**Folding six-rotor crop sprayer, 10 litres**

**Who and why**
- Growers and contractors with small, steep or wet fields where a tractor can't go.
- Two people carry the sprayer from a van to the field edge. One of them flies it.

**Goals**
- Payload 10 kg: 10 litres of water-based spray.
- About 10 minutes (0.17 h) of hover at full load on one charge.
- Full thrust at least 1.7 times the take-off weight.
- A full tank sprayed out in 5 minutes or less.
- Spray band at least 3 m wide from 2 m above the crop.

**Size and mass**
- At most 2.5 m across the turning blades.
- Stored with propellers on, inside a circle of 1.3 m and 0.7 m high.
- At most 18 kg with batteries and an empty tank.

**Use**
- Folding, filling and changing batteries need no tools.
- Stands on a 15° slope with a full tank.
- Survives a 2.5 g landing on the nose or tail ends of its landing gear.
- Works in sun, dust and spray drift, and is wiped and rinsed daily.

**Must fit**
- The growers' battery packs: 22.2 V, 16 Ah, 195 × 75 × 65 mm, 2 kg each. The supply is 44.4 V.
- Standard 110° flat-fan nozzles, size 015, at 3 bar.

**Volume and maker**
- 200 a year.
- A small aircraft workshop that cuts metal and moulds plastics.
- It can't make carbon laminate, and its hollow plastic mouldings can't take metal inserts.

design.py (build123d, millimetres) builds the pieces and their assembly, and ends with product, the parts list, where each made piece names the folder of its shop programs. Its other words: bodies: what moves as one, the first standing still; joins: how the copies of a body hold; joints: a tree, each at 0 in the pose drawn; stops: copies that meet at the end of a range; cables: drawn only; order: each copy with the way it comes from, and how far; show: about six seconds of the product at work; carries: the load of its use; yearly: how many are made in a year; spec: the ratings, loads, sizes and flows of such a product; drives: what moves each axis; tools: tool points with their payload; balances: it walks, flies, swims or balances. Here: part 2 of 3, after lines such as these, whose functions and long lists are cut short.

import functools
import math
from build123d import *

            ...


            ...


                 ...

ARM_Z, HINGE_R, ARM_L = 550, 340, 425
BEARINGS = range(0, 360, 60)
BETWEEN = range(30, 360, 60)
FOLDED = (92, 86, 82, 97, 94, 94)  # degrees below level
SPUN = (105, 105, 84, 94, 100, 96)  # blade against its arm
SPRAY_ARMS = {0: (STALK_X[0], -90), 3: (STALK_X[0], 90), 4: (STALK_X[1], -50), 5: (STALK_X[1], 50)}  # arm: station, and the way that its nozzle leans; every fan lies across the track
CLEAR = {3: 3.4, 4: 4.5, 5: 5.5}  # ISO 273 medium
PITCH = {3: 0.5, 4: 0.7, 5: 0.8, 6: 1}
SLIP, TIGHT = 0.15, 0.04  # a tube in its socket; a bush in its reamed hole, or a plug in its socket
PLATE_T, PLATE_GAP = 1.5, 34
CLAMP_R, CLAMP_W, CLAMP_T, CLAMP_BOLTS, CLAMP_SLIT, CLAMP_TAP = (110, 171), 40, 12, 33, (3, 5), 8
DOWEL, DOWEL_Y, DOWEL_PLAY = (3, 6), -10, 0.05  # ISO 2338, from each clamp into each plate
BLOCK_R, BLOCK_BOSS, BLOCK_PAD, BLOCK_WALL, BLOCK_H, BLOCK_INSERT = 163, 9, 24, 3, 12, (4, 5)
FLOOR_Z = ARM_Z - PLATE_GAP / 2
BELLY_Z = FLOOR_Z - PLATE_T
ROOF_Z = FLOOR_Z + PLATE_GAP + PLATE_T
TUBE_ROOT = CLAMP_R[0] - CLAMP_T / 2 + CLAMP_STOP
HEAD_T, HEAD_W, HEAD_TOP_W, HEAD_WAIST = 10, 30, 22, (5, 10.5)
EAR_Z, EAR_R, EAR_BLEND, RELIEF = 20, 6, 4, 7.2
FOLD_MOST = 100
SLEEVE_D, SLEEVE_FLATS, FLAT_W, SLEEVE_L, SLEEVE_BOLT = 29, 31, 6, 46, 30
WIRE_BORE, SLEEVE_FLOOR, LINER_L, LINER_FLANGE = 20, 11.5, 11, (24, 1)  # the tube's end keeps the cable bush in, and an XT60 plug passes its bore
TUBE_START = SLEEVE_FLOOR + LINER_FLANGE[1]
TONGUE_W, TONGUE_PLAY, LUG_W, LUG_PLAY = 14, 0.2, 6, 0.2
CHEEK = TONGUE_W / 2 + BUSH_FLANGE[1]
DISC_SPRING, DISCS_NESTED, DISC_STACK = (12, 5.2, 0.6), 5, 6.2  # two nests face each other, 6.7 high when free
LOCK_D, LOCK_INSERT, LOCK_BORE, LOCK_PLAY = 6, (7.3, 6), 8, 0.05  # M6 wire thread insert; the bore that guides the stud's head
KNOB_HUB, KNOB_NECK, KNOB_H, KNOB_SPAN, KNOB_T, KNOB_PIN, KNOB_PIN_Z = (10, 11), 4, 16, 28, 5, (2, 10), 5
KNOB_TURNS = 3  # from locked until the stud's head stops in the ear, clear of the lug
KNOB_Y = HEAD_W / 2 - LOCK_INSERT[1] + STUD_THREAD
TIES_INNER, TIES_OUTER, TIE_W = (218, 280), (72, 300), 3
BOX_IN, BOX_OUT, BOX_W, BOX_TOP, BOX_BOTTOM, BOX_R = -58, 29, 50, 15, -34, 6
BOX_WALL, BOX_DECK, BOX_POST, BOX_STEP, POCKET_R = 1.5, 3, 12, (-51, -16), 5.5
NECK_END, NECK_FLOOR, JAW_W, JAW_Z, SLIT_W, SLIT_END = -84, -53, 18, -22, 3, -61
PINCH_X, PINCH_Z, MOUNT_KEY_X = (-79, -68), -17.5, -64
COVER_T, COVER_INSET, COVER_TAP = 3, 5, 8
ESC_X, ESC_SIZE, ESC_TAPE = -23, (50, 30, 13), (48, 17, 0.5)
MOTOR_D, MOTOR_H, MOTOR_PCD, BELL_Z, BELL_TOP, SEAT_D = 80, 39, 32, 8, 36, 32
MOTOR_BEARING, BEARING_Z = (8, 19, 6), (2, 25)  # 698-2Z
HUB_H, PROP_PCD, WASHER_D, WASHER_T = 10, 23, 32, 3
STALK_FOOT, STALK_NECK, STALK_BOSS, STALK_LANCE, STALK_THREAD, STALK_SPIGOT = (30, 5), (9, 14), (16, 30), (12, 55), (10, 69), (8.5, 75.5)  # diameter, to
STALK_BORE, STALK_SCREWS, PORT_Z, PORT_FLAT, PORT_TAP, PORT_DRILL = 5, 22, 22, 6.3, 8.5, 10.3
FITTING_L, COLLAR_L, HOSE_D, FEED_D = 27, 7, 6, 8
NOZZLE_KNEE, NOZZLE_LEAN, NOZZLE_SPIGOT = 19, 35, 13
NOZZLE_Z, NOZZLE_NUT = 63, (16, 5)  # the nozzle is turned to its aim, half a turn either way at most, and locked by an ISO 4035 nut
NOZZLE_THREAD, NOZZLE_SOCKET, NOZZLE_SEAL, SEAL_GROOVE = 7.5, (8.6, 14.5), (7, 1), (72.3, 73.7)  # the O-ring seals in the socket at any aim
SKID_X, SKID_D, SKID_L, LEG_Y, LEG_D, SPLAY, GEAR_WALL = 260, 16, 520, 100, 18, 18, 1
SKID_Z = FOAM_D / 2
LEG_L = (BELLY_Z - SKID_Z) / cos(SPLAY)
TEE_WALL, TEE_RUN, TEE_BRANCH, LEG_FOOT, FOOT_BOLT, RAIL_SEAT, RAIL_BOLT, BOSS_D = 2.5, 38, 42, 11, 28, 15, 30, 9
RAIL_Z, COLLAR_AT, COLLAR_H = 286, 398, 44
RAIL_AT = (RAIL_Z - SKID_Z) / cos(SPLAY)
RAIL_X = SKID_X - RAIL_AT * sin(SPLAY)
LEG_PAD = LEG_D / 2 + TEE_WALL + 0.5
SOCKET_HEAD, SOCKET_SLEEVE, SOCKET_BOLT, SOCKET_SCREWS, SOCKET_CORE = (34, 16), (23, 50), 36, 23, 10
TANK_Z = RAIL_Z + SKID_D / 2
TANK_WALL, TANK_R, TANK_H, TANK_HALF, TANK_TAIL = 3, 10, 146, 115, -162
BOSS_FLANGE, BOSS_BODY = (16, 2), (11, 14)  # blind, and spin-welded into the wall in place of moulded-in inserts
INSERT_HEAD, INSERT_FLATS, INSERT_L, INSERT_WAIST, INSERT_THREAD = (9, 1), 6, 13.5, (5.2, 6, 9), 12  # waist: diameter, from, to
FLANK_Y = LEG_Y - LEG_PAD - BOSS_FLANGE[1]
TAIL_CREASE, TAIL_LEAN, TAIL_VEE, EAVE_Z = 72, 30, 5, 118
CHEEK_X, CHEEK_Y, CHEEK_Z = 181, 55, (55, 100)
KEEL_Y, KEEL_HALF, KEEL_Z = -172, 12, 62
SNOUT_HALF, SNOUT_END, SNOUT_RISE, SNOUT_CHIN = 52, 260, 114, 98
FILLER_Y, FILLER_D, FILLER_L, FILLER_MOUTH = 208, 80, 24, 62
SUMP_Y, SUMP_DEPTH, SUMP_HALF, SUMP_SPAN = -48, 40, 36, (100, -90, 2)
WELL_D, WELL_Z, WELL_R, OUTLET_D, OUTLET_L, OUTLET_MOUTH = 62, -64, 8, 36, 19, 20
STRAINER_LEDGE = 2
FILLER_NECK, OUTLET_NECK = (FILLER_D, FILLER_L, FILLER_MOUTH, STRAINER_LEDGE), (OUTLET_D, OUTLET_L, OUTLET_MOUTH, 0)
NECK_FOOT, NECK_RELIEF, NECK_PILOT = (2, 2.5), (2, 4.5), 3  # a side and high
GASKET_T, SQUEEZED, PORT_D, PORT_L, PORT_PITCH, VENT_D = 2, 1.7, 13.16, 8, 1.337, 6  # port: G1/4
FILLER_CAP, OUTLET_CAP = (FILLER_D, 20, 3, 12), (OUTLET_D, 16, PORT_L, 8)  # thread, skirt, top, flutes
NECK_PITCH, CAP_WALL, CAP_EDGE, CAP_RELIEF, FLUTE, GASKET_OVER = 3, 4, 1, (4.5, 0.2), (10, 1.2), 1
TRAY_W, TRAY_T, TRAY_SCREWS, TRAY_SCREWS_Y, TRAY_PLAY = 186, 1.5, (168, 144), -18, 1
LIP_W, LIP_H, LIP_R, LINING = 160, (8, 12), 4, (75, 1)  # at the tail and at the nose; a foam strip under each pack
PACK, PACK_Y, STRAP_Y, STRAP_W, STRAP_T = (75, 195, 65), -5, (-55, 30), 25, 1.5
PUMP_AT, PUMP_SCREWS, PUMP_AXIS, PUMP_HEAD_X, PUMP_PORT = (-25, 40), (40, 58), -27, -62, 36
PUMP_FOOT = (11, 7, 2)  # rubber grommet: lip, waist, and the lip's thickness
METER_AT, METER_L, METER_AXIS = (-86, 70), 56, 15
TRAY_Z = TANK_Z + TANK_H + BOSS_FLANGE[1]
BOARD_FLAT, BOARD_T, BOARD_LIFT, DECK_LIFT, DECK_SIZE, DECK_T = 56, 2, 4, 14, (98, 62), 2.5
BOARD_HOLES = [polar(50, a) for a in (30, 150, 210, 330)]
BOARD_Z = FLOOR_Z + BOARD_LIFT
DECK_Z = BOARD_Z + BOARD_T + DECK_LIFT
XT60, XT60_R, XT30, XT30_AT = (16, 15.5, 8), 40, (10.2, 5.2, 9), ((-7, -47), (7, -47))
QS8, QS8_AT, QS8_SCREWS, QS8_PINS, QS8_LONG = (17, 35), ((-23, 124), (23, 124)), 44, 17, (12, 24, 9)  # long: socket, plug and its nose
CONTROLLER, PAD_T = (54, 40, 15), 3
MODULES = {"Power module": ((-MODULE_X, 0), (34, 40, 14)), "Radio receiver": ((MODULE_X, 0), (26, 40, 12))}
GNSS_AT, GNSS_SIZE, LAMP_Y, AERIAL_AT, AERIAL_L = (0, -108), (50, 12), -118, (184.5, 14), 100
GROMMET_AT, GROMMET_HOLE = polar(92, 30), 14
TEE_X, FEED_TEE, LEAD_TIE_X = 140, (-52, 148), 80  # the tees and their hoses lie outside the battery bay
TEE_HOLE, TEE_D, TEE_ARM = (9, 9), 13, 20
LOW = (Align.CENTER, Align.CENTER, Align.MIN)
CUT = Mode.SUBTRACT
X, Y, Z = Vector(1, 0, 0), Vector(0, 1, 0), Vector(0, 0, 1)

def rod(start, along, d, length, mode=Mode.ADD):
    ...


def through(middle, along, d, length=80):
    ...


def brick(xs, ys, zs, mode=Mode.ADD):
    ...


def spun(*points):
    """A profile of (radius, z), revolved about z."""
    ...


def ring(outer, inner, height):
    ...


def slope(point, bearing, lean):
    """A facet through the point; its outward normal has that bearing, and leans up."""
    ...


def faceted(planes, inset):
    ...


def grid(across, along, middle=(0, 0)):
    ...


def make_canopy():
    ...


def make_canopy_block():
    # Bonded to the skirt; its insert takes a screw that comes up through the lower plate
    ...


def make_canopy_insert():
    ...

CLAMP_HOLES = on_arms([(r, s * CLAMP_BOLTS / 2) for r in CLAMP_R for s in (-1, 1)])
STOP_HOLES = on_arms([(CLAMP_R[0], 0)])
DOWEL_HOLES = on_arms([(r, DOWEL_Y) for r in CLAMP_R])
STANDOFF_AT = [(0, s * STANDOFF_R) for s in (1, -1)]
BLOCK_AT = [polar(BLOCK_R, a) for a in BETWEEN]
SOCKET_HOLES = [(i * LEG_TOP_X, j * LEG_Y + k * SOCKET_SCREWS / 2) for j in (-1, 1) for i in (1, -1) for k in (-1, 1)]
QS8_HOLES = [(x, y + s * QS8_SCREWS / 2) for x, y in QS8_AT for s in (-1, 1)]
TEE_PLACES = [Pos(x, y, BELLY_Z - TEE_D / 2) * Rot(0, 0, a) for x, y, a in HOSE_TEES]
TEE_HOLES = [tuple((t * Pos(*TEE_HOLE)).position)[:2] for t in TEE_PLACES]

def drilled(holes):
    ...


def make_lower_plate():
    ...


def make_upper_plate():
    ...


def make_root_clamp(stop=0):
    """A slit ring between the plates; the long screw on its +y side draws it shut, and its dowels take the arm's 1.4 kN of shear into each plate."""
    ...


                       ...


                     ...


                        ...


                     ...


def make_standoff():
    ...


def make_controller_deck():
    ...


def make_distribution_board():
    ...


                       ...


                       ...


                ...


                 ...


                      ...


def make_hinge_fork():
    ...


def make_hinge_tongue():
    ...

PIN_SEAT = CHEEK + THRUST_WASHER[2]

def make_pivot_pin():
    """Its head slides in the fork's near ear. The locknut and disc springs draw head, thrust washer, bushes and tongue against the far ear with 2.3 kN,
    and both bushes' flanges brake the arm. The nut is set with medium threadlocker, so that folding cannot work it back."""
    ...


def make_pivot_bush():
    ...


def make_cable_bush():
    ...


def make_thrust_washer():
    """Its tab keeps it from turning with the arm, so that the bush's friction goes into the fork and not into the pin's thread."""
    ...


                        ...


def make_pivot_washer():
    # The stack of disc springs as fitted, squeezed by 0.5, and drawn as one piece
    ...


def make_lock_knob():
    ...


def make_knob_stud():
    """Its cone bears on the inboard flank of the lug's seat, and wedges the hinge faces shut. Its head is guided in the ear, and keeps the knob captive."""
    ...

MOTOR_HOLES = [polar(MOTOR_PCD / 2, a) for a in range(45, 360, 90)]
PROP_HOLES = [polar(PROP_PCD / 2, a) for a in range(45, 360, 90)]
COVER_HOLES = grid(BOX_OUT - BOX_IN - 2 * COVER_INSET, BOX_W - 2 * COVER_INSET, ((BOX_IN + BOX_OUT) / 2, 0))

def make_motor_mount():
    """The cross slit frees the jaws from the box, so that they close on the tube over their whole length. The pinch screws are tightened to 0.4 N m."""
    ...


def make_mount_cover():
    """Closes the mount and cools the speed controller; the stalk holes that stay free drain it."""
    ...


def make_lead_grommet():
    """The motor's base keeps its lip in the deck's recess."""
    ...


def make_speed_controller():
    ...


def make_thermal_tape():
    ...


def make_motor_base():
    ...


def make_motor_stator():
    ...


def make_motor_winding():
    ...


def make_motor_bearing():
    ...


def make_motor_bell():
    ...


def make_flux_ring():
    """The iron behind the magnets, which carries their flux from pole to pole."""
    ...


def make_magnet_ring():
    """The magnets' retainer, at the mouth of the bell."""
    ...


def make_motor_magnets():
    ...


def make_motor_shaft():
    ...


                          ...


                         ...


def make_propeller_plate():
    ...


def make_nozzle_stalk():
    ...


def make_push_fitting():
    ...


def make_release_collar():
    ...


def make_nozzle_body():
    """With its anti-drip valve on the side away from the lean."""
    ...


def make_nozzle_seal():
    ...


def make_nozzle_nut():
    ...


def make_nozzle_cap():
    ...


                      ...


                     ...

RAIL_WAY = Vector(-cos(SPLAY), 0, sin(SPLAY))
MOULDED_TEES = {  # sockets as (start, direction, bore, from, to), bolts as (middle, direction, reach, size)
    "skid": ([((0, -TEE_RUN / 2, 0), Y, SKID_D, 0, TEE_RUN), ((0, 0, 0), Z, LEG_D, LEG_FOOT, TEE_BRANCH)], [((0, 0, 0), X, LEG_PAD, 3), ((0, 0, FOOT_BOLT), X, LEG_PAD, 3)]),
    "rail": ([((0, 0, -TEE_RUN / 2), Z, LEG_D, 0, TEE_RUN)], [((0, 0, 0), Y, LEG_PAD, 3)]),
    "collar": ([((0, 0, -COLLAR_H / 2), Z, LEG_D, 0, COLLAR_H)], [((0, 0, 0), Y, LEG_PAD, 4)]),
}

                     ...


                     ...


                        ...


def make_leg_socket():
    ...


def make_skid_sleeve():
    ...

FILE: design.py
# ---- Tank
@functools.cache
def tank_core():
    """The facets, set in by the corner radius."""
    under, top = slope((0, 0, 0), 0, -90), slope((0, 0, TANK_H), 0, 90)
    both = lambda x, y, z, bearing, lean: [slope((x, y, z), bearing, lean), slope((-x, y, z), 180 - bearing, lean)]
    flanks = [slope((0, s * FLANK_Y, 0), s * 90, 0) for s in (1, -1)]
    wide, rear, front = SUMP_SPAN
    lean = lambda run: -math.degrees(math.atan2(run, SUMP_DEPTH))
    lumps = [
        [under, top, flanks[0], *both(0, TANK_TAIL, 0, TAIL_VEE - 90, 0), slope((0, TANK_TAIL, TAIL_CREASE), -90, TAIL_LEAN), *both(TANK_HALF, 0, 0, 0, 0), *both(TANK_HALF, 0, EAVE_Z, 0, 25)],
        [under, top, *flanks, *both(CHEEK_X, 0, 0, 0, 0), *both(CHEEK_X, CHEEK_Y, 0, 36, 0), *both(CHEEK_X, -CHEEK_Y, 0, -36, 0),
         *both(CHEEK_X, 0, CHEEK_Z[1], 0, 64), *both(CHEEK_X, 0, CHEEK_Z[0], 0, -20)],
        [under, top, slope((0, 0, 0), -90, 0), slope((0, SNOUT_RISE, 0), 90, -10), *both(SNOUT_HALF, 0, 0, 0, 0)],
        [top, slope((0, 0, 0), -90, 0), slope((0, SNOUT_END, 0), 90, 0), slope((0, SNOUT_END, SNOUT_CHIN), 90, -80), *both(SNOUT_HALF, 0, 0, 0, 0), *both(SNOUT_HALF, SNOUT_END - 26, 0, 45, 0)],
        [under, slope((0, TANK_TAIL + 30, 0), 90, 0), slope((0, KEEL_Y, 0), -90, 0), slope((0, KEEL_Y, KEEL_Z - 10), -90, 40), *both(KEEL_HALF, KEEL_Y, 0, -35, 0)],
        [slope((0, 0, 30), 0, 90), slope((0, 0, -SUMP_DEPTH), 0, -90), *both(wide, 0, 0, 0, lean(wide - SUMP_HALF)),
         slope((0, rear, 0), -90, lean(SUMP_Y - SUMP_HALF - rear)), slope((0, front, 0), 90, lean(front - SUMP_Y - SUMP_HALF)), *both(TANK_HALF - 5, 0, 0, 0, 0)],
    ]
    with BuildPart() as p:
        for lump in lumps:
            add(faceted(lump, TANK_R))
    return p.part


def tank_skin():
    with BuildPart() as p:
        add(tank_core())
        offset(amount=TANK_R, kind=Kind.ARC)
        with BuildPart() as well:
            rod((0, SUMP_Y, WELL_Z), Z, WELL_D, -WELL_Z - SUMP_DEPTH / 2)
            fillet(well.edges().filter_by(GeomType.CIRCLE).sort_by(Axis.Z)[0], WELL_R)
    return p.part


def tank_room():
    with BuildPart() as p:
        add(tank_skin())
        offset(amount=-TANK_WALL, kind=Kind.ARC)
    return p.part


COLLAR_X, COLLAR_Z = SKID_X - COLLAR_AT * sin(SPLAY), SKID_Z + COLLAR_AT * cos(SPLAY)
TANK_INSERTS = [  # place on the wall, and the way out: legs, tray, pump, flow meter
    *[((i * COLLAR_X, j * FLANK_Y, COLLAR_Z - TANK_Z), Y * j) for j in (-1, 1) for i in (1, -1)],
    *[((x, y, TANK_H), Z) for x, y in grid(*TRAY_SCREWS, (0, TRAY_SCREWS_Y))],
    *[((x, y, 0), -Z) for x, y in grid(*PUMP_SCREWS, PUMP_AT)],
    *[((METER_AT[0] + s * 15, FLANK_Y, METER_AT[1]), Y) for s in (-1, 1)],
]
TANK_HOLES = [((0, FILLER_Y, TANK_H), Z, FILLER_MOUTH + 2 * NECK_PILOT), ((0, SUMP_Y, WELL_Z), -Z, OUTLET_MOUTH + 2 * NECK_PILOT),
              *[(place, out, BOSS_BODY[0]) for place, out in TANK_INSERTS]]  # each is closed by the weld of a neck or a boss


def insert_room():
    (head, t), (waist, start, end), face = INSERT_HEAD, INSERT_WAIST, BOSS_FLANGE[1]
    with BuildPart() as p:
        with BuildSketch(Plane.XY.offset(face)):
            RegularPolygon(INSERT_FLATS / 2, 6, major_radius=False)
        extrude(amount=-INSERT_L)
        rod((0, 0, face - start), -Z, head, end - start, CUT)
        rod((0, 0, face - start), -Z, waist, end - start)
        rod((0, 0, face), -Z, head, t)
    return p.part


def make_tank_insert():
    """Moulded into its boss, which grips its hexagon and its waist. The mating part bears on its head, so no plastic is under the screw's preload."""
    with BuildPart() as p:
        add(insert_room())
        rod((0, 0, BOSS_FLANGE[1]), -Z, 4, INSERT_THREAD, CUT)  # M4
    return p.part


def make_tank_boss():
    """Closed toward the liquid. Its flange fuses with the wall over 106 mm2, which bears 420 N and 2 N m for good."""
    (flange, t), r, deep = BOSS_FLANGE, (BOSS_BODY[0] - SLIP) / 2, BOSS_BODY[1]
    with BuildPart() as p:
        spun((0, t), (flange / 2, t), (flange / 2, 0), (r, 0), (r, 1 - deep), (r - 1, -deep), (0, -deep))
        add(insert_room(), mode=CUT)
    return p.part


def make_tank():
    with BuildPart() as p:
        add(tank_skin())
        add(tank_room(), mode=CUT)
        for place, out, d in TANK_HOLES:
            through(place, out, d, 10)
    return p.part


def tank_neck(d, length, mouth, ledge):
    """Spin-welded to the tank by its foot; z = 0 is the lip."""
    r, foot, pilot = d / 2, NECK_FOOT[1] - length, (mouth - SLIP) / 2 + NECK_PILOT
    with BuildPart() as p:
        spun((mouth / 2, 0), (r - 1.5, 0), (r, -1.5), (r, foot + NECK_RELIEF[1]), (r - NECK_RELIEF[0], foot + NECK_RELIEF[1]), (r - NECK_RELIEF[0], foot),
             (r + NECK_FOOT[0], foot), (r + NECK_FOOT[0], -length), (pilot, -length), (pilot, -length - TANK_WALL), (mouth / 2, -length - TANK_WALL))
        if ledge:
            rod((0, 0, 0), -Z, mouth + 2 * ledge, ledge, CUT)
    return p.part


def make_filler_neck(): return tank_neck(*FILLER_NECK)
def make_outlet_neck(): return tank_neck(*OUTLET_NECK)


def flute_places(d, flutes):
    return [polar(d / 2 + CAP_WALL + FLUTE[0] / 2 - FLUTE[1], a) for a in range(0, 360, 360 // flutes)]


def screw_cap(d, skirt, top, flutes):
    """z = 0 is the face that bears on the gasket; the skirt is threaded up to its relief."""
    r, (relief, over) = d / 2 + CAP_WALL, CAP_RELIEF
    with BuildPart() as p:
        spun((0, 0), (d / 2 + over, 0), (d / 2 + over, -relief), (d / 2, -relief), (d / 2, -skirt), (r, -skirt), (r, top - CAP_EDGE), (r - CAP_EDGE, top), (0, top))
        with Locations(*flute_places(d, flutes)):
            Cylinder(FLUTE[0] / 2, 4 * skirt, mode=CUT)
    return p.part


def make_filler_cap():
    with BuildPart() as p:
        add(screw_cap(*FILLER_CAP))
        through((0, 0, 0), Z, VENT_D)
    return p.part


def make_outlet_cap():
    with BuildPart() as p:
        add(screw_cap(*OUTLET_CAP))
        through((0, 0, 0), Z, PORT_D)  # G1/4
    return p.part


# Each gasket is sprung into its cap's relief, behind the thread
def make_filler_gasket(): return ring(FILLER_D + GASKET_OVER, FILLER_MOUTH + 2 * STRAINER_LEDGE, GASKET_T)
def make_outlet_gasket(): return ring(OUTLET_D + GASKET_OVER, OUTLET_MOUTH, GASKET_T)


def make_vent_valve():
    """Lets air in as the tank empties, and no liquid out; z = 0 is the underside of the cap's top."""
    r, top = VENT_D / 2, FILLER_CAP[2]
    with BuildPart() as p:
        spun((1, -6), (r - 1, -6), (r + 0.6, -1), (r + 0.6, 0), (r, 0), (r, top), (r + 2, top), (r + 2, top + 1), (1, top + 1))
    return p.part


def make_strainer():
    """A basket that hangs on the ledge in the filler's mouth."""
    r, rim = FILLER_MOUTH / 2 - 0.2, FILLER_MOUTH / 2 + STRAINER_LEDGE - 0.2
    with BuildPart() as p:
        spun((r - 1.2, -0.5), (rim, -0.5), (rim, -STRAINER_LEDGE), (r, -STRAINER_LEDGE), (r, -6), (r - 6, -46), (0, -46), (0, -45), (r - 7, -45), (r - 1.2, -6))
        with Locations((0, 0, -26)):
            with PolarLocations(r - 3, 12):
                Box(10, 2, 30, mode=CUT)
    return p.part


ELBOW_DROP, ELBOW_L = 13, 18


def make_outlet_elbow():
    with BuildPart() as p:
        rod((0, 0, -PORT_L + 1), Z, PORT_D, PORT_L - 1)
        with BuildSketch():
            RegularPolygon(8.5, 6, major_radius=False)
        extrude(amount=4)
        rod((0, 0, 0), Z, 13, ELBOW_DROP)
        rod((-12, 0, ELBOW_DROP), X, 15, ELBOW_L + 12)
        rod((0, 0, -PORT_L), Z, 7, PORT_L + ELBOW_DROP, CUT)
        rod((-6, 0, ELBOW_DROP), X, FEED_D + 0.2, 30, CUT)
    return p.part


def make_elbow_collar(): return ring(16, FEED_D + 0.2, 4)


TRAY_FLAT = PACK[1] / 2 + TRAY_PLAY + LINING[1] - TRAY_T  # from the middle to each bend, whose inner radius is one thickness


def tray_floor():
    with BuildSketch() as floor:
        RectangleRounded(TRAY_W, 2 * (TRAY_FLAT - TRAY_T), 6)
        Rectangle(LIP_W, 2 * TRAY_FLAT)
        with Locations(*[(s * (PACK[0] + 2), y - PACK_Y) for s in (-1, 1) for y in STRAP_Y]):
            SlotOverall(STRAP_W + 7, 5, rotation=90, mode=CUT)
        for s in (-1, 1):
            with Locations(*[(s * 36, y) for y in range(-66, 67, 22)]):
                SlotOverall(62, 13, rotation=s * 25, mode=CUT)
        with Locations(*grid(*TRAY_SCREWS, (0, TRAY_SCREWS_Y - PACK_Y))):
            Circle(CLEAR[4] / 2, mode=CUT)
    return floor.sketch


def tray_lip(long):
    with BuildSketch() as lip:
        Rectangle(LIP_W, long, align=(Align.CENTER, Align.MIN))
        fillet(lip.vertices().group_by(Axis.Y)[-1], LIP_R)
    return lip.sketch


def make_battery_tray():
    """The packs are lifted in over the tail lip, and the straps hold them down between the two lips."""
    with BuildPart() as p:
        extrude(tray_floor(), amount=TRAY_T, dir=Z)
        for s, high in zip((-1, 1), LIP_H):
            with BuildSketch(Plane(origin=(0, s * TRAY_FLAT, 0), x_dir=X * s, z_dir=Y * -s)):
                Rectangle(LIP_W, TRAY_T, align=(Align.CENTER, Align.MIN))
            revolve(axis=Axis((0, s * TRAY_FLAT, 2 * TRAY_T), X * s), revolution_arc=90)
            extrude(Plane(origin=(0, s * (TRAY_FLAT + TRAY_T), 2 * TRAY_T), x_dir=X, z_dir=-Y) * tray_lip(high - TRAY_T), amount=TRAY_T, dir=Y * s)
    return p.part


def make_tray_lining():
    """Runs up both lips, and keeps the soft pack off the metal."""
    (wide, t), half = LINING, TRAY_FLAT + TRAY_T
    with BuildPart() as p:
        with BuildSketch(Plane.YZ):
            Polygon((-half, 0), (half, 0), (half, LIP_H[1]), (half - t, LIP_H[1]), (half - t, t), (t - half, t), (t - half, LIP_H[0]), (-half, LIP_H[0]), align=None)
        extrude(amount=wide / 2, both=True)
        fillet(p.edges().filter_by(Axis.X).group_by(Axis.Z)[0], TRAY_T)
    return p.part


def make_battery():
    with BuildPart() as p:
        Box(*PACK, align=LOW)
        fillet(p.edges(), 4)
    return p.part


def make_battery_strap():
    wide, high = 2 * PACK[0] + 1, PACK[2] + LINING[1] + TRAY_T
    with BuildPart() as p:
        with BuildSketch(Plane.XZ):
            with Locations((0, high / 2)):
                RectangleRounded(wide + 2 * STRAP_T, high + 2 * STRAP_T, STRAP_T + 0.5)
                RectangleRounded(wide, high, 0.5, mode=CUT)
        extrude(amount=STRAP_W / 2, both=True)
    return p.part


def make_pump():
    """Hangs from z = 0: feet, motor, eccentric housing, valve head and pressure switch."""
    with BuildPart() as p:
        with BuildSketch():
            RectangleRounded(PUMP_SCREWS[0] + 14, PUMP_SCREWS[1] + 14, 6)
        extrude(amount=-3)
        brick((-24, 24), (-14, 14), (-8, 0))
        rod((-30, 0, PUMP_AXIS), X, 48, 68)
        with BuildSketch(Plane.YZ.offset(-30)):
            with Locations((0, PUMP_AXIS)):
                RectangleRounded(46, 50, 6)
        extrude(amount=-42)
        brick((-85, -72), (-14, 14), (PUMP_AXIS - 14, PUMP_AXIS + 14))
        for s, hose in ((-1, FEED_D), (1, HOSE_D)):
            rod((PUMP_HEAD_X, 0, PUMP_AXIS), Y * s, hose + 6, PUMP_PORT)
            rod((PUMP_HEAD_X, 0, PUMP_AXIS), Y * s, hose + 0.2, PUMP_PORT, CUT)
        rod((-26, 0, PUMP_AXIS), X, 30, 58, CUT)
        rod((-50, 0, PUMP_AXIS), X, 6.04, 90, CUT)
        rod((-44, 0, PUMP_AXIS), X, 22, 12, CUT)
        drilled({PUMP_FOOT[1]: grid(*PUMP_SCREWS)})
    return p.part


def make_pump_foot():
    # The steel sleeve in its bore, which takes the screw's preload, is drawn as part of it
    lip, waist, t = PUMP_FOOT
    with BuildPart() as p:
        spun((CLEAR[4] / 2, t), (lip / 2, t), (lip / 2, 0), (waist / 2, 0), (waist / 2, -3), (lip / 2, -3), (lip / 2, -3 - t), (CLEAR[4] / 2, -3 - t))
    return p.part


def make_pump_rotor():
    with BuildPart() as p:
        rod((-49.9, 0, PUMP_AXIS), X, 6, 84.8)
        rod((-20, 0, PUMP_AXIS), X, 29, 46)
        rod((-42, 1.5, PUMP_AXIS), X, 17, 8)
    return p.part


def make_flow_meter():
    """Stands on y = 0; the liquid runs along z."""
    with BuildPart() as p:
        brick((-21, 21), (0, 3), (-7, 7))
        rod((0, 0, 0), Y, 21, 26)
        rod((0, METER_AXIS, -METER_L / 2), Z, 13, METER_L)
        through((0, METER_AXIS, 0), Z, HOSE_D + 0.2)
        for s in (-1, 1):
            through((s * 15, 0, 0), Y, CLEAR[4])
    return p.part


def make_hose_tee():
    with BuildPart() as p:
        rod((0, -TEE_ARM, 0), Y, TEE_D - 1, 2 * TEE_ARM)
        rod((0, 0, 0), X, TEE_D - 1.5, TEE_ARM)
        rod((*TEE_HOLE, -TEE_D / 2), Z, 10, TEE_D)
        through((*TEE_HOLE, 0), Z, CLEAR[3])
        through((0, 0, 0), Y, HOSE_D + 0.2)
        rod((0, 0, 0), X, HOSE_D + 0.1, TEE_ARM, CUT)
    return p.part


# ---- Plugs and avionics
def case(size, r=3):
    with BuildPart() as p:
        Box(*size, align=LOW)
        fillet(p.edges().filter_by(Axis.Z), r)
        chamfer(p.edges().group_by(Axis.Z)[-1], 1)
    return p.part


def keyed(wide, thick):
    """The section of an XT plug, with its two corners off on the minus side."""
    with BuildSketch() as s:
        Rectangle(wide, thick)
        chamfer(s.vertices().group_by(Axis.X)[-1], thick / 4)
    return s.sketch


def socket(wide, thick, long):
    with BuildPart() as p:
        Box(wide, thick, long, align=LOW)
        extrude(Plane.XY.offset(long) * keyed(wide - 2, thick - 2), amount=long / 2, dir=-Z, mode=CUT)
    return p.part


def plug(wide, thick, long, nose):
    with BuildPart() as p:
        extrude(keyed(wide, thick), amount=long, dir=Z)
        extrude(keyed(wide - 2 + TIGHT, thick - 2 + TIGHT), amount=nose, dir=-Z)
    return p.part


def make_arm_socket(): return socket(*XT60[1:], XT60[0])
def make_arm_plug(): return plug(*XT60[1:], XT60[0], XT60[0] / 2)
def make_small_socket(): return socket(*XT30)
def make_small_plug(): return plug(*XT30, XT30[2] / 2)
def make_battery_plug(): return plug(*QS8[::-1], *QS8_LONG[1:])


def make_battery_socket():
    """A flanged QS8; z = 0 lies on the lower plate, and z points down through it."""
    with BuildPart() as p:
        with BuildSketch():
            SlotOverall(QS8_SCREWS + 9, QS8[0] + 3)
        extrude(amount=-4)
        with BuildSketch():
            RectangleRounded(*QS8[::-1], 2.3)
        extrude(amount=QS8_LONG[0])
        extrude(Plane.XY.offset(QS8_LONG[0]) * keyed(QS8[1] - 2, QS8[0] - 2), amount=QS8_LONG[2], dir=-Z, mode=CUT)
        for s in (-1, 1):
            through((s * QS8_SCREWS / 2, 0, 0), Z, 3)
    return p.part


def make_flight_controller():
    with BuildPart() as p:
        add(case(CONTROLLER))
        with Locations(*[(x, s * CONTROLLER[1] / 2, 7) for s in (-1, 1) for x in (-16, 0, 16)]):
            Box(12, 3, 6, mode=CUT)
    return p.part


def make_damping_pad():
    with BuildPart() as p:
        with BuildSketch():
            RectangleRounded(CONTROLLER[0] - 4, CONTROLLER[1] - 4, 3)
        extrude(amount=PAD_T)
    return p.part


def make_power_module(): return case(MODULES["Power module"][1])
def make_radio_receiver(): return case(MODULES["Radio receiver"][1])
def make_status_lamp(): return case((24, 16, 8))
def make_board_spacer(): return ring(6, 3.2, BOARD_LIFT)
def make_deck_spacer(): return ring(6, 3.2, DECK_LIFT)


def make_satellite_receiver():
    with BuildPart() as p:
        Cylinder(GNSS_SIZE[0] / 2, GNSS_SIZE[1], align=LOW)
        fillet(p.edges().group_by(Axis.Z)[-1], 5)
    return p.part


def make_aerial():
    with BuildPart() as p:
        spun((0, PLATE_T + 3), (3, PLATE_T + 3), (3, 0), (5.5, 0), (5.5, -30), (5, -AERIAL_L + 3), (3, -AERIAL_L), (0, -AERIAL_L))
    return p.part


def make_aerial_nut():
    with BuildPart() as p:
        with BuildSketch():
            RegularPolygon(4, 6, major_radius=False, rotation=30)
            Circle(3, mode=CUT)
        extrude(amount=2)
    return p.part


def make_grommet():
    # Its lower lip, which is as wide as the upper one and folds to go through the hole, is drawn as a barb
    r = GROMMET_HOLE / 2
    with BuildPart() as p:
        spun((r - 2, -1.5), (r + 0.3, -1.5), (r + 0.7, 0), (r, 0), (r, PLATE_T), (r + 2, PLATE_T), (r + 2, PLATE_T + 1.5), (r - 2, PLATE_T + 1.5))
    return p.part


# ---- Standard fasteners
@functools.cache
def screw(name):
    standard, size = name.split()
    d, length = (float(v) for v in size.lstrip("M").split("x"))
    shank = [(0, -length), (d * 0.38, -length), (d / 2, d * 0.12 - length), (d / 2, 0)]
    if standard == "ISO4762":
        r, high, key = {3: 2.75, 4: 3.5, 5: 4.25}[d], d, {3: 2.5, 4: 3, 5: 4}[d]
        head = [(r, 0), (r, high * 0.9), (r - d * 0.09, high)]
    else:
        r, high, key = d * 0.95, d * 0.55, {3: 2, 4: 2.5, 5: 3}[d]
        head = [(r, 0), (r, high * 0.15), (r * 0.91, high * 0.4), (r * 0.45, high)]
    with BuildPart() as p:
        spun(*shank, *head, (0, high))
        with BuildSketch(Plane.XY.offset(high)):
            RegularPolygon(key / 2, 6, major_radius=False)
        extrude(amount=-high * 0.55, mode=CUT)
    return p.part


@functools.cache
def locknut(name):
    d = int(name[-1])
    flats, hexagon, high = {3: (5.5, 2.4, 4), 5: (8, 4.7, 6.2)}[d]
    with BuildPart() as p:
        with BuildSketch():
            RegularPolygon(flats / 2, 6, major_radius=False)
        extrude(amount=hexagon)
        with Locations((0, 0, hexagon)):
            Cone(flats * 0.47, flats * 0.4, high - hexagon, align=LOW)
        through((0, 0, 0), Z, d)
    return p.part


# ---- Places
def facing(point, way): return Plane(origin=point, z_dir=way).location
def spot(place, *point): return (place * Pos(*point)).position
def way(place, v): return spot(place, *v) - place.position
def each(places, *inner): return [p * i for p in places for i in inner]
def level(points, z, out=Z): return [facing((x, y, z), out) for x, y in points]


ROOTS = [Pos(0, 0, ARM_Z) * Rot(0, 0, a) for a in BEARINGS]
FORKS = each(ROOTS, Pos(HINGE_R, 0, 0))
TONGUES = [f * Pos(0, 0, -EAR_Z) * Rot(0, a, 0) * Pos(0, 0, EAR_Z) for f, a in zip(FORKS, FOLDED)]
MOUNTS = each(TONGUES, Pos(ARM_L, 0, 0))
MOTORS = each(MOUNTS, Pos(0, 0, BOX_TOP))
BELLS = [m * Rot(0, 0, a) for m, a in zip(MOTORS, SPUN)]
KNOBS = each(FORKS, Pos(0, KNOB_Y, EAR_Z) * Rot(-90, 0, 0) * Rot(0, 0, 70))
STALKS = [MOUNTS[i] * Pos(x, 0, BOX_BOTTOM - COVER_T) * Rot(0, 180, 0) for i, (x, clock) in SPRAY_ARMS.items()]
FITTINGS = each(STALKS, Pos(PORT_FLAT, 0, PORT_Z) * Rot(0, 90, 0))
NOZZLES = [s * Pos(0, 0, NOZZLE_Z) * Rot(0, 0, clock) for s, (x, clock) in zip(STALKS, SPRAY_ARMS.values())]
CAPS = each(NOZZLES, Pos(0, 0, NOZZLE_KNEE) * Rot(0, NOZZLE_LEAN, 0) * Pos(0, 0, NOZZLE_SPIGOT))
LEGS = [Pos(i * SKID_X, j * LEG_Y, SKID_Z) * Rot(0, 0, 90 - 90 * i) * Rot(0, -SPLAY, 0) for j in (-1, 1) for i in (1, -1)]
TANK = Pos(0, 0, TANK_Z)
INSERTS = [TANK * facing(place, out) for place, out in TANK_INSERTS]
FILLER = TANK * Pos(0, FILLER_Y, TANK_H + FILLER_L)
OUTLET = TANK * Pos(0, SUMP_Y, WELL_Z - OUTLET_L) * Rot(0, 180, 0)
ELBOW = OUTLET * Pos(0, 0, SQUEEZED + PORT_L)
PUMP = TANK * Pos(*PUMP_AT, -BOSS_FLANGE[1] - PUMP_FOOT[2])
METER = TANK * Pos(METER_AT[0], FLANK_Y + BOSS_FLANGE[1], METER_AT[1])
ARM_SOCKETS = [Pos(0, 0, BOARD_Z + BOARD_T + XT60[2] / 2) * Rot(0, 0, a) * Plane.YZ.offset(XT60_R).location * Rot(0, 0, 180) for a in BEARINGS]
SMALL_SOCKETS = [Pos(x, y, BOARD_Z + BOARD_T) * Rot(0, 0, 180) for x, y in XT30_AT]
PACK_SOCKETS = [Pos(x, y, FLOOR_Z) * Rot(0, 0, a) * Rot(180, 0, 0) for (x, y), a in zip(QS8_AT, (90, -90))]  # keyed opposite ways: the link joins one's minus to the other's plus
PACKS = [Pos(s * (PACK[0] + 1) / 2, PACK_Y, TRAY_Z + TRAY_T + LINING[1]) for s in (-1, 1)]
CONTROLLER_Z = DECK_Z + DECK_T + PAD_T
ALONG_X = Rot(0, 90, 0)


def cross_bolts(places, bolts, side):
    return [p * facing(Vector(middle) + along * (side * reach), along * side) for p in places for middle, along, reach, size in bolts]


def gear_bolts(side):
    """On each leg: two in the skid tee, one in the rail tee, one in the socket."""
    return [b for leg in LEGS for b in cross_bolts([leg], MOULDED_TEES["skid"][1], side) + cross_bolts([leg * Pos(0, 0, RAIL_AT)], MOULDED_TEES["rail"][1], side)
            + cross_bolts([leg], [((0, 0, LEG_L - SOCKET_BOLT), Y, SOCKET_SLEEVE[0] / 2, 3)], side)]


def rail_bolts(side):
    return cross_bolts(each(LEGS, Pos(0, 0, RAIL_AT)), [(RAIL_WAY * RAIL_BOLT, Y, SKID_D / 2, 3)], side)


PLACES = {
    "Lower plate": [Pos(0, 0, BELLY_Z)],
    "Upper plate": [Pos(0, 0, ROOF_Z - PLATE_T)],
    "Canopy": [Pos(0, 0, ARM_Z)],
    "Canopy block": [Pos(0, 0, FLOOR_Z) * Rot(0, 0, a) * Pos(BLOCK_R, 0, 0) for a in BETWEEN],
    "Canopy insert": level(BLOCK_AT, FLOOR_Z, -Z),
    "Canopy screw": level(BLOCK_AT, BELLY_Z, -Z),
    "Stop clamp": each(ROOTS, Pos(CLAMP_R[0], 0, 0)),
    "Root clamp": each(ROOTS, Pos(CLAMP_R[1], 0, 0)),
    "Clamp dowel": level(DOWEL_HOLES, BELLY_Z + DOWEL[1], -Z) + level(DOWEL_HOLES, ROOF_Z - DOWEL[1]),
    "Clamp bolt": level(CLAMP_HOLES[1::2], ROOF_Z),
    "Key screw": level(STOP_HOLES, ROOF_Z),
    "Standoff": level(STANDOFF_AT, FLOOR_Z),
    "Floor screw": level(STANDOFF_AT + CLAMP_HOLES, BELLY_Z, -Z),
    "Roof screw": level(STANDOFF_AT + CLAMP_HOLES[0::2], ROOF_Z),
    "Inner tube": each(ROOTS, Pos(TUBE_ROOT, 0, 0) * ALONG_X),
    "Hinge fork": FORKS,
    "Hinge tongue": TONGUES,
    "Pivot bush": each(TONGUES, *[facing((0, s * TONGUE_W / 2, -EAR_Z), Y * s) for s in (1, -1)]),
    "Thrust washer": each(FORKS, Pos(0, -CHEEK, -EAR_Z) * Rot(90, 0, 0)),
    "Pivot pin": each(FORKS, facing((0, -PIN_SEAT, -EAR_Z), -Y)),
    "Pivot washer": each(FORKS, facing((0, HEAD_W / 2, -EAR_Z), Y)),
    "Pivot nut": each(FORKS, facing((0, HEAD_W / 2 + DISC_STACK, -EAR_Z), Y)),
    "Cable bush": [place * facing((x, 0, 0), X if x > 0 else -X) for three in zip(FORKS, TONGUES, MOUNTS) for place, x in zip(three, (-SLEEVE_FLOOR, SLEEVE_FLOOR, NECK_FLOOR))],
    "Lead grommet": MOTORS,
    "Lock knob": KNOBS,
    "Knob stud": KNOBS,
    "Knob pin": each(KNOBS, facing((0, -KNOB_PIN[1] / 2, KNOB_PIN_Z), Y)),
    "Lock insert": each(FORKS, facing((0, HEAD_W / 2 - LOCK_INSERT[1], EAR_Z), Y)),
    "Sleeve bolt": [half * facing((s * SLEEVE_BOLT, 0, k * SLEEVE_FLATS / 2), Z * k) for pair in zip(FORKS, TONGUES) for half, s in zip(pair, (-1, 1)) for k in (1, -1)],
    "Outer tube": each(TONGUES, Pos(TUBE_START, 0, 0) * ALONG_X),
    "Motor mount": MOUNTS,

    "Mount key": each(MOUNTS, *[facing((MOUNT_KEY_X, s * SLEEVE_FLATS / 2, 0), Y * s) for s in (1, -1)]),
    "Pinch screw": each(MOUNTS, *[facing((x, JAW_W / 2, PINCH_Z), Y) for x in PINCH_X]),
    "Mount cover": each(MOUNTS, Pos(0, 0, BOX_BOTTOM - COVER_T)),
    "Cover screw": each(MOUNTS, *level(COVER_HOLES, BOX_BOTTOM - COVER_T, -Z)),
    "Thermal tape": each(MOUNTS, Pos(ESC_X, 0, BOX_BOTTOM)),
    "Speed controller": each(MOUNTS, Pos(ESC_X, 0, BOX_BOTTOM + ESC_TAPE[2])),
    "Motor screw": each(MOUNTS, *level(MOTOR_HOLES, BOX_TOP - BOX_DECK, -Z)),
    "Motor base": MOTORS,
    "Motor stator": MOTORS,
    "Motor winding": MOTORS,
    "Motor bearing": each(MOTORS, *[Pos(0, 0, z) for z in BEARING_Z]),
    "Motor bell": BELLS,
    "Flux ring": BELLS,
    "Magnet ring": BELLS,
    "Motor magnets": BELLS,
    "Motor shaft": BELLS,
    "Propeller CCW": each(BELLS[0::2], Pos(0, 0, MOTOR_H)),
    "Propeller CW": each(BELLS[1::2], Pos(0, 0, MOTOR_H)),
    "Propeller plate": each(BELLS, Pos(0, 0, MOTOR_H + HUB_H)),
    "Propeller screw": each(BELLS, *level(PROP_HOLES, MOTOR_H + HUB_H + WASHER_T)),
    "Nozzle stalk": STALKS,
    "Stalk screw": each(STALKS, *level([(0, s * STALK_SCREWS / 2) for s in (-1, 1)], STALK_FOOT[1])),
    "Push fitting": FITTINGS,
    "Release collar": each(FITTINGS, Pos(0, 0, FITTING_L)),
    "Nozzle nut": each(STALKS, Pos(0, 0, NOZZLE_Z - NOZZLE_NUT[1])),
    "Nozzle seal": each(STALKS, Pos(0, 0, sum(SEAL_GROOVE) / 2)),
    "Nozzle body": NOZZLES,
    "Nozzle cap": CAPS,
    "Cable tie": [p for i in SPRAY_ARMS for p in each([ROOTS[i]], *[Pos(r, 0, 0) for r in TIES_INNER]) + each([TONGUES[i]], *[Pos(x, 0, 0) for x in TIES_OUTER])],
    "Lead tie": [Pos(LEAD_TIE_X, LEG_Y, RAIL_Z) * Rot(90, 0, 0)],
    "Leg": each(LEGS, Pos(0, 0, LEG_FOOT)),
    "Leg socket": each(LEGS, Pos(0, 0, LEG_L)),
    "Leg post": level(SOCKET_HOLES, FLOOR_Z),
    "Socket screw": level(SOCKET_HOLES, ROOF_Z),
    "Skid tee": LEGS,
    "Rail tee": each(LEGS, Pos(0, 0, RAIL_AT)),
    "Tank collar": each(LEGS, Pos(0, 0, COLLAR_AT)),
    "Gear bolt": gear_bolts(1),
    "Gear nut": gear_bolts(-1),
    "Rail bolt": rail_bolts(1),
    "Rail nut": rail_bolts(-1),
    "Skid": [Pos(0, LEG_Y, 0) * leg * Rot(90, 0, 0) * Pos(0, 0, -SKID_L / 2) for leg in LEGS[:2]],
    "Skid sleeve": [facing((i * SKID_X, j * SKID_L / 2, SKID_Z), Y * j) for j in (-1, 1) for i in (1, -1)],
    "Tank rail": [Pos(RAIL_SEAT - RAIL_X, j * LEG_Y, RAIL_Z) * ALONG_X for j in (-1, 1)],
    "Tank": [TANK],
    "Filler neck": [FILLER],
    "Outlet neck": [OUTLET],
    "Tank boss": INSERTS,
    "Tank insert": INSERTS,
    "Tank bolt": each(INSERTS[:4], Pos(0, 0, BOSS_FLANGE[1] + 2 * LEG_PAD)),
    "Insert screw": each(INSERTS[4:8], Pos(0, 0, BOSS_FLANGE[1] + TRAY_T)) + each(INSERTS[12:], Pos(0, 0, BOSS_FLANGE[1] + 3)),
    "Pump screw": each(INSERTS[8:12], Pos(0, 0, BOSS_FLANGE[1] + 3 + 2 * PUMP_FOOT[2])),
    "Strainer": [FILLER],
    "Filler gasket": [FILLER * Pos(0, 0, SQUEEZED - GASKET_T)],
    "Filler cap": [FILLER * Pos(0, 0, SQUEEZED)],
    "Vent valve": [FILLER * Pos(0, 0, SQUEEZED)],
    "Outlet gasket": [OUTLET * Pos(0, 0, SQUEEZED - GASKET_T)],
    "Outlet cap": [OUTLET * Pos(0, 0, SQUEEZED)],
    "Outlet elbow": [ELBOW],
    "Elbow collar": [ELBOW * Pos(ELBOW_L, 0, ELBOW_DROP) * ALONG_X],
    "Pump": [PUMP],
    "Pump rotor": [PUMP],
    "Pump foot": each([PUMP], *[Pos(x, y, 0) for x, y in grid(*PUMP_SCREWS)]),
    "Flow meter": [METER],
    "Hose tee": TEE_PLACES,
    "Tee bolt": level(TEE_HOLES, FLOOR_Z),
    "Tee nut": level(TEE_HOLES, BELLY_Z - TEE_D, -Z),
    "Battery tray": [Pos(0, PACK_Y, TRAY_Z)],
    "Tray lining": each(PACKS, Pos(0, 0, -LINING[1])),
    "Battery": PACKS,
    "Battery strap": [Pos(0, y, TRAY_Z) for y in STRAP_Y],
    "Battery socket": PACK_SOCKETS,
    "Battery plug": each(PACK_SOCKETS, Pos(0, 0, QS8_LONG[0])),
    "Flange screw": level(QS8_HOLES, BELLY_Z, -Z),
    "Distribution board": [Pos(0, 0, BOARD_Z)],
    "Board spacer": level(BOARD_HOLES, FLOOR_Z),
    "Deck spacer": level(BOARD_HOLES, BOARD_Z + BOARD_T),
    "Controller deck": [Pos(0, 0, DECK_Z)],
    "Deck bolt": level(BOARD_HOLES, BELLY_Z, -Z),  # only round heads face the packs
    "Deck nut": level(BOARD_HOLES, DECK_Z + DECK_T),
    "Arm socket": ARM_SOCKETS,
    "Arm plug": each(ARM_SOCKETS, Pos(0, 0, XT60[0])),
    "Small socket": SMALL_SOCKETS,
    "Small plug": each(SMALL_SOCKETS, Pos(0, 0, XT30[2])),
    "Damping pad": [Pos(0, 0, DECK_Z + DECK_T)],
    "Flight controller": [Pos(0, 0, CONTROLLER_Z)],
    **{name: [Pos(*at, ROOF_Z)] for name, (at, size) in MODULES.items()},
    "Satellite receiver": [Pos(*GNSS_AT, ROOF_Z)],
    "Status lamp": [Pos(0, LAMP_Y, BELLY_Z) * Rot(0, 180, 0)],
    "Aerial": [Pos(*AERIAL_AT, BELLY_Z)],
    "Aerial nut": [Pos(*AERIAL_AT, FLOOR_Z)],
    "Grommet": [Pos(*GROMMET_AT, BELLY_Z)],
}
FASTENERS = {  # stainless; a screw in a tapped hole goes in with medium threadlocker, or with a nylon patch where plastic is near
    "Canopy screw": "ISO7380 M3x8", "Clamp bolt": "ISO4762 M3x25", "Floor screw": "ISO7380 M3x8", "Roof screw": "ISO4762 M3x8", "Pivot nut": "ISO7040 M5",
    "Sleeve bolt": "ISO7380 M3x4", "Mount key": "ISO7380 M3x4", "Pinch screw": "ISO4762 M3x18", "Cover screw": "ISO7380 M3x8", "Motor screw": "ISO4762 M4x10",
    "Propeller screw": "ISO4762 M3x18", "Stalk screw": "ISO4762 M3x8", "Socket screw": "ISO4762 M5x45", "Gear bolt": "ISO7380 M3x30", "Gear nut": "ISO10511 M3",
    "Tank bolt": "ISO7380 M4x35", "Insert screw": "ISO7380 M4x12", "Pump screw": "ISO7380 M4x16", "Tee bolt": "ISO7380 M3x20", "Tee nut": "ISO10511 M3", "Flange screw": "ISO7380 M3x6",
    "Deck bolt": "ISO7380 M3x30", "Deck nut": "ISO10511 M3", "Rail bolt": "ISO7380 M3x22", "Rail nut": "ISO10511 M3", "Key screw": "ISO4762 M3x8",
}


def copies(name, piece=None):
    if piece is None:
        piece = (locknut if "nut" in name else screw)(FASTENERS[name])
    return [place * piece for place in PLACES[name]]


if __name__ == "__main__":
    assembly = Compound(children=[
        *copies("Lower plate", make_lower_plate()),  # Lower plate
        *copies("Upper plate", make_upper_plate()),  # Upper plate
        *copies("Canopy", make_canopy()),  # Canopy
        *copies("Canopy block", make_canopy_block()),  # Canopy block
        *copies("Canopy insert", make_canopy_insert()),  # Canopy insert
        *copies("Canopy screw"),  # Canopy screw
        *copies("Root clamp", make_root_clamp()),  # Root clamp
        *copies("Stop clamp", make_stop_clamp()),  # Stop clamp
        *copies("Clamp dowel", make_clamp_dowel()),  # Clamp dowel
        *copies("Clamp bolt"),  # Clamp bolt
        *copies("Key screw"),  # Key screw
        *copies("Standoff", make_standoff()),  # Standoff
        *copies("Floor screw"),  # Floor screw
        *copies("Roof screw"),  # Roof screw
        *copies("Inner tube", make_inner_tube()),  # Inner tube
        *copies("Hinge fork", make_hinge_fork()),  # Hinge fork
        *copies("Hinge tongue", make_hinge_tongue()),  # Hinge tongue
        *copies("Pivot bush", make_pivot_bush()),  # Pivot bush
        *copies("Thrust washer", make_thrust_washer()),  # Thrust washer
        *copies("Pivot pin", make_pivot_pin()),  # Pivot pin
        *copies("Pivot washer", make_pivot_washer()),  # Pivot washer
        *copies("Pivot nut"),  # Pivot nut
        *copies("Cable bush", make_cable_bush()),  # Cable bush
        *copies("Lead grommet", make_lead_grommet()),  # Lead grommet
        *copies("Lock knob", make_lock_knob()),  # Lock knob
        *copies("Knob stud", make_knob_stud()),  # Knob stud
        *copies("Knob pin", make_knob_pin()),  # Knob pin
        *copies("Lock insert", make_lock_insert()),  # Lock insert
        *copies("Sleeve bolt"),  # Sleeve bolt
        *copies("Outer tube", make_outer_tube()),  # Outer tube
        *copies("Motor mount", make_motor_mount()),  # Motor mount
        *copies("Mount key"),  # Mount key
        *copies("Pinch screw"),  # Pinch screw
        *copies("Mount cover", make_mount_cover()),  # Mount cover
        *copies("Cover screw"),  # Cover screw
        *copies("Thermal tape", make_thermal_tape()),  # Thermal tape
        *copies("Speed controller", make_speed_controller()),  # Speed controller
        *copies("Motor screw"),  # Motor screw
        *copies("Motor base", make_motor_base()),  # Motor base
        *copies("Motor stator", make_motor_stator()),  # Motor stator
        *copies("Motor winding", make_motor_winding()),  # Motor winding
        *copies("Motor bearing", make_motor_bearing()),  # Motor bearing
        *copies("Motor bell", make_motor_bell()),  # Motor bell
        *copies("Flux ring", make_flux_ring()),  # Flux ring
        *copies("Magnet ring", make_magnet_ring()),  # Magnet ring
        *copies("Motor magnets", make_motor_magnets()),  # Motor magnets
        *copies("Motor shaft", make_motor_shaft()),  # Motor shaft
        *copies("Propeller CCW", make_propeller_ccw()),  # Propeller CCW
        *copies("Propeller CW", make_propeller_cw()),  # Propeller CW
        *copies("Propeller plate", make_propeller_plate()),  # Propeller plate
        *copies("Propeller screw"),  # Propeller screw
        *copies("Nozzle stalk", make_nozzle_stalk()),  # Nozzle stalk
        *copies("Stalk screw"),  # Stalk screw
        *copies("Push fitting", make_push_fitting()),  # Push fitting
        *copies("Release collar", make_release_collar()),  # Release collar
        *copies("Nozzle nut", make_nozzle_nut()),  # Nozzle nut
        *copies("Nozzle seal", make_nozzle_seal()),  # Nozzle seal
        *copies("Nozzle body", make_nozzle_body()),  # Nozzle body
        *copies("Nozzle cap", make_nozzle_cap()),  # Nozzle cap
        *copies("Cable tie", make_cable_tie()),  # Cable tie
        *copies("Lead tie", make_lead_tie()),  # Lead tie
        *copies("Leg", make_leg()),  # Leg
        *copies("Leg socket", make_leg_socket()),  # Leg socket
        *copies("Leg post", make_leg_post()),  # Leg post
        *copies("Socket screw"),  # Socket screw
        *copies("Skid tee", make_skid_tee()),  # Skid tee
        *copies("Rail tee", make_rail_tee()),  # Rail tee
        *copies("Tank collar", make_tank_collar()),  # Tank collar
        *copies("Gear bolt"),  # Gear bolt
        *copies("Gear nut"),  # Gear nut
        *copies("Rail bolt"),  # Rail bolt
        *copies("Rail nut"),  # Rail nut
        *copies("Skid", make_skid()),  # Skid
        *copies("Skid sleeve", make_skid_sleeve()),  # Skid sleeve
        *copies("Tank rail", make_tank_rail()),  # Tank rail
        *copies("Tank", make_tank()),  # Tank
        *copies("Filler neck", make_filler_neck()),  # Filler neck
        *copies("Outlet neck", make_outlet_neck()),  # Outlet neck
        *copies("Tank boss", make_tank_boss()),  # Tank boss
        *copies("Tank insert", make_tank_insert()),  # Tank insert
        *copies("Tank bolt"),  # Tank bolt
        *copies("Insert screw"),  # Insert screw
        *copies("Strainer", make_strainer()),  # Strainer
        *copies("Filler gasket", make_filler_gasket()),  # Filler gasket
        *copies("Filler cap", make_filler_cap()),  # Filler cap
        *copies("Vent valve", make_vent_valve()),  # Vent valve
        *copies("Outlet gasket", make_outlet_gasket()),  # Outlet gasket
        *copies("Outlet cap", make_outlet_cap()),  # Outlet cap
        *copies("Outlet elbow", make_outlet_elbow()),  # Outlet elbow
        *copies("Elbow collar", make_elbow_collar()),  # Elbow collar
        *copies("Pump", make_pump()),  # Pump
        *copies("Pump rotor", make_pump_rotor()),  # Pump rotor
        *copies("Pump foot", make_pump_foot()),  # Pump foot
        *copies("Pump screw"),  # Pump screw
        *copies("Flow meter", make_flow_meter()),  # Flow meter
        *copies("Hose tee", make_hose_tee()),  # Hose tee
        *copies("Tee bolt"),  # Tee bolt
        *copies("Tee nut"),  # Tee nut
        *copies("Battery tray", make_battery_tray()),  # Battery tray
        *copies("Tray lining", make_tray_lining()),  # Tray lining
        *copies("Battery", make_battery()),  # Battery
        *copies("Battery strap", make_battery_strap()),  # Battery strap
        *copies("Battery socket", make_battery_socket()),  # Battery socket
        *copies("Battery plug", make_battery_plug()),  # Battery plug
        *copies("Flange screw"),  # Flange screw
        *copies("Distribution board", make_distribution_board()),  # Distribution board
        *copies("Board spacer", make_board_spacer()),  # Board spacer
        *copies("Deck spacer", make_deck_spacer()),  # Deck spacer
        *copies("Controller deck", make_controller_deck()),  # Controller deck
        *copies("Deck bolt"),  # Deck bolt
        *copies("Deck nut"),  # Deck nut
        *copies("Arm socket", make_arm_socket()),  # Arm socket
        *copies("Arm plug", make_arm_plug()),  # Arm plug
        *copies("Small socket", make_small_socket()),  # Small socket
        *copies("Small plug", make_small_plug()),  # Small plug
        *copies("Damping pad", make_damping_pad()),  # Damping pad
        *copies("Flight controller", make_flight_controller()),  # Flight controller
        *copies("Power module", make_power_module()),  # Power module
        *copies("Radio receiver", make_radio_receiver()),  # Radio receiver
        *copies("Satellite receiver", make_satellite_receiver()),  # Satellite receiver
        *copies("Status lamp", make_status_lamp()),  # Status lamp
        *copies("Aerial", make_aerial()),  # Aerial
        *copies("Aerial nut", make_aerial_nut()),  # Aerial nut
        *copies("Grommet", make_grommet()),  # Grommet
    ])


# ---- What moves as one
def named(name, *numbers):
    return [f"{name}-{n + 1}" for n in (numbers or range(len(PLACES[name])))]


def share(name, i, of=6):
    """The copies of a piece that belong to arm (or leg) i."""
    n = len(PLACES[name]) // of
    return named(name, *range(i * n, i * n + n))


def spray(name, i):
    return share(name, list(SPRAY_ARMS).index(i), 4) if i in SPRAY_ARMS else []


def place_of(copy):
    name, number = copy.rsplit("-", 1)
    return PLACES[name][int(number) - 1]


def blade(i): return named(("Propeller CCW", "Propeller CW")[i % 2], i // 2)
def shares(names, i): return [c for name in names for c in share(name, i)]


ARMS = range(6)
UNFOLDING = (1, 2, 3, 4, 5, 0)  # the folded blades overlap, so the arms go up in turn
BLADE_ASIDE = {2: 18, 3: 4}  # turned clear of the next blade before these arms fold right in
UNFOLDED = {f"fold {i + 1}": FOLDED[i] for i in UNFOLDING}
LOCKED = {f"lock {i + 1}": 360 * KNOB_TURNS for i in ARMS}
STATOR_PARTS = ("Motor base", "Motor stator", "Motor winding", "Motor bearing")
ROTOR_PARTS = ("Motor bell", "Flux ring", "Magnet ring", "Motor magnets", "Motor shaft")
bodies = {"frame": [], "pump rotor": named("Pump rotor"), "filler cap": ["Filler cap-1", "Filler gasket-1", "Vent valve-1"]}
joints, stops, drives = [], [], []
for i in ARMS:
    n, before = i + 1, {f"fold {k + 1}": FOLDED[k] for k in UNFOLDING[:UNFOLDING.index(i)]}
    aside, lock = {f"rotor {n}": BLADE_ASIDE[i]} if i in BLADE_ASIDE else {}, f"lock {n}"
    bodies[f"arm {n}"] = (shares(("Hinge tongue", "Pivot bush", "Outer tube", "Motor mount", "Mount key", "Pinch screw", "Mount cover", "Cover screw", "Thermal tape", "Speed controller", "Motor screw", "Lead grommet", *STATOR_PARTS), i)
                          + share("Cable bush", i)[1:] + share("Sleeve bolt", i)[2:] + spray("Cable tie", i)[2:]
                          + [c for name in ("Nozzle stalk", "Stalk screw", "Push fitting", "Release collar", "Nozzle nut", "Nozzle seal", "Nozzle body", "Nozzle cap") for c in spray(name, i)])
    bodies[f"rotor {n}"] = shares((*ROTOR_PARTS, "Propeller plate", "Propeller screw"), i) + blade(i)
    bodies[f"knob {n}"] = shares(("Lock knob", "Knob stud", "Knob pin"), i)
    joints += [
        {"name": f"fold {n}", "type": "hinge", "on": "frame", "moves": f"arm {n}", "at": spot(FORKS[i], 0, 0, -EAR_Z), "axis": way(FORKS[i], -Y),
         "range": [FOLDED[i] - FOLD_MOST, FOLDED[i]], "holds_by": [f"Pivot bush-{2 * n - 1}", f"Hinge fork-{n}"], "after": {**before, **aside}},
        {"name": lock, "type": "screw", "on": "frame", "moves": f"knob {n}", "at": spot(KNOBS[i], 0, 0, 0), "axis": way(KNOBS[i], -Z), "pitch": PITCH[LOCK_D],
         "range": [0, LOCKED[lock]], "after": {**before, f"fold {n}": FOLDED[i]}},
        {"name": f"rotor {n}", "type": "hinge", "on": f"arm {n}", "moves": f"rotor {n}", "at": spot(MOTORS[i], 0, 0, 0), "axis": way(MOTORS[i], Z), "after": UNFOLDED},
    ]
    stops += [{"joint": f"fold {n}", "at": at, "between": [f"Hinge tongue-{n}", f"Hinge fork-{n}"]} for at in (FOLDED[i] - FOLD_MOST, FOLDED[i])]
    stops += [{"joint": lock, "at": at, "between": [f"Knob stud-{n}", f"{other}-{n}"]} for at, other in ((0, "Lock insert"), (LOCKED[lock], "Hinge tongue"))]
    drives += [{"joint": f"rotor {n}", "by": [f"Motor stator-{n}", f"Motor magnets-{n}"], "rated": 1.5, "peak": 3, "speed": 4800 * 6}]
joints += [
    {"name": "pump", "type": "hinge", "on": "frame", "moves": "pump rotor", "at": spot(PUMP, 0, 0, PUMP_AXIS), "axis": X},
    {"name": "filler", "type": "screw", "on": "frame", "moves": "filler cap", "at": spot(FILLER, 0, 0, 0), "axis": Z, "pitch": NECK_PITCH, "range": [0, 360 * 6], "comes_out": True},
]
drives += [{"joint": "pump", "by": ["Pump-1", "Pump rotor-1"], "rated": 0.15, "peak": 0.3, "speed": 3000 * 6}]


# ---- Joins
def paired(these, those, how):
    return [[a, those[k * len(those) // len(these)], how] for k, a in enumerate(these)]


joins = [
    *paired(named("Canopy block"), named("Canopy"), "glue"),
    *paired(named("Canopy insert"), named("Canopy block"), "press"),  # knurled, and melted in
    *[j for clamp in ("Stop clamp", "Root clamp") for j in paired(named(clamp), named("Inner tube"), "clamp")],
    *[[pin, f"{('Stop', 'Root')[k % 2]} clamp-{k // 2 % 6 + 1}", "press"] for k, pin in enumerate(named("Clamp dowel"))],
    *paired(named("Inner tube"), named("Hinge fork"), "glue"), *paired(named("Outer tube"), named("Hinge tongue"), "glue"),
    *paired(named("Pivot bush"), named("Hinge tongue"), "press"), *[j for part in ("Knob stud", "Lock knob") for j in paired(named("Knob pin"), named(part), "press")],
    *paired(named("Motor mount"), named("Outer tube"), "clamp"),
    *paired(named("Thermal tape"), named("Mount cover"), "glue"), *paired(named("Speed controller"), named("Thermal tape"), "glue"),
    *[[band, f"{'Inner' if k < 2 else 'Outer'} tube-{i + 1}", "tie"] for i in SPRAY_ARMS for k, band in enumerate(spray("Cable tie", i))], ["Lead tie-1", "Tank rail-2", "tie"],
    *paired(named("Leg socket"), named("Leg"), "glue"),
    *[[sleeve, f"Skid-{k % 2 + 1}", "press"] for k, sleeve in enumerate(named("Skid sleeve"))],
    ["Filler gasket-1", "Filler cap-1", "press"], ["Outlet gasket-1", "Outlet cap-1", "press"], ["Vent valve-1", "Filler cap-1", "snap"],
    ["Strainer-1", "Filler neck-1", "rests"], *paired(["Filler neck-1", "Outlet neck-1", *named("Tank boss")], named("Tank"), "weld"),
    *paired(named("Arm socket") + named("Small socket"), named("Distribution board"), "solder"),
    *[j for kind in ("Arm", "Small", "Battery") for j in paired(named(f"{kind} plug"), named(f"{kind} socket"), "press")],  # held by their sprung contacts, and pulled by hand
    # The avionics stick on double-sided tape
    ["Damping pad-1", "Controller deck-1", "glue"], ["Flight controller-1", "Damping pad-1", "glue"], ["Status lamp-1", "Lower plate-1", "glue"],
    *paired(["Power module-1", "Radio receiver-1", "Satellite receiver-1"], named("Upper plate"), "glue"),
    *paired(named("Tray lining"), named("Battery tray"), "glue"),
    ["Grommet-1", "Lower plate-1", "press"],  # the plate's edge lies in its groove
    *[[strap, pack, "tie"] for strap in named("Battery strap") for pack in named("Battery")],  # drawn tight, and closed by hook and loop
]


# ---- Order of assembly
def put(these, towards=Z, travel=60):
    return [{"put": these, "from": towards, "travel": travel}]


def axial(these, travel=50, axis=Z):
    """Each comes along its own axis; those that share a direction share a step."""
    steps = {}
    for copy in these:
        steps.setdefault(tuple(round(v, 6) for v in way(place_of(copy), axis)), []).append(copy)
    return [step for towards, names in steps.items() for step in put(names, towards, travel)]


def group(name, steps, towards, travel):
    return [{"group": name, "steps": steps}, *put([f"@{name}"], towards, travel)]


def tank_steps():
    return [{"put": ["Tank-1"]}, *axial(named("Tank boss") + named("Tank insert"), 20), *axial(["Filler neck-1", "Outlet neck-1"], 20), *put(["Battery tray-1"]), *put(named("Tray lining")), *put(["Pump-1", "Pump rotor-1", *named("Pump foot")], -Z), *put(["Flow meter-1"], Y),
            *axial(named("Insert screw") + named("Pump screw")), *axial(["Strainer-1"], 60),
            *group("filler", [{"put": ["Filler cap-1"]}, *put(["Filler gasket-1"], -Z, 30), *put(["Vent valve-1"], Z, 15)], Z, 40),
            *group("outlet", [{"put": ["Outlet cap-1"]}, *put(["Outlet gasket-1"], Z, 30)], -Z, 40),
            *put(["Outlet elbow-1", "Elbow collar-1"], -Z)]


def frame_steps(k):
    """Two legs and the rail between them."""
    steps = [{"put": named("Tank rail", k)}]
    for leg in (2 * k, 2 * k + 1):
        up, bolts, nuts = way(LEGS[leg], Z), share("Gear bolt", leg, 4), share("Gear nut", leg, 4)
        steps += [*axial(named("Rail tee", leg), 40, -RAIL_WAY), *put(named("Leg", leg), up, 320), *put(named("Tank collar", leg), up, 170),
                  *put(named("Leg socket", leg), up, 50), *put(named("Skid tee", leg), -up, 50), *axial(bolts[1:] + named("Rail bolt", leg)), *axial(nuts[1:] + named("Rail nut", leg), 15)]
    return steps
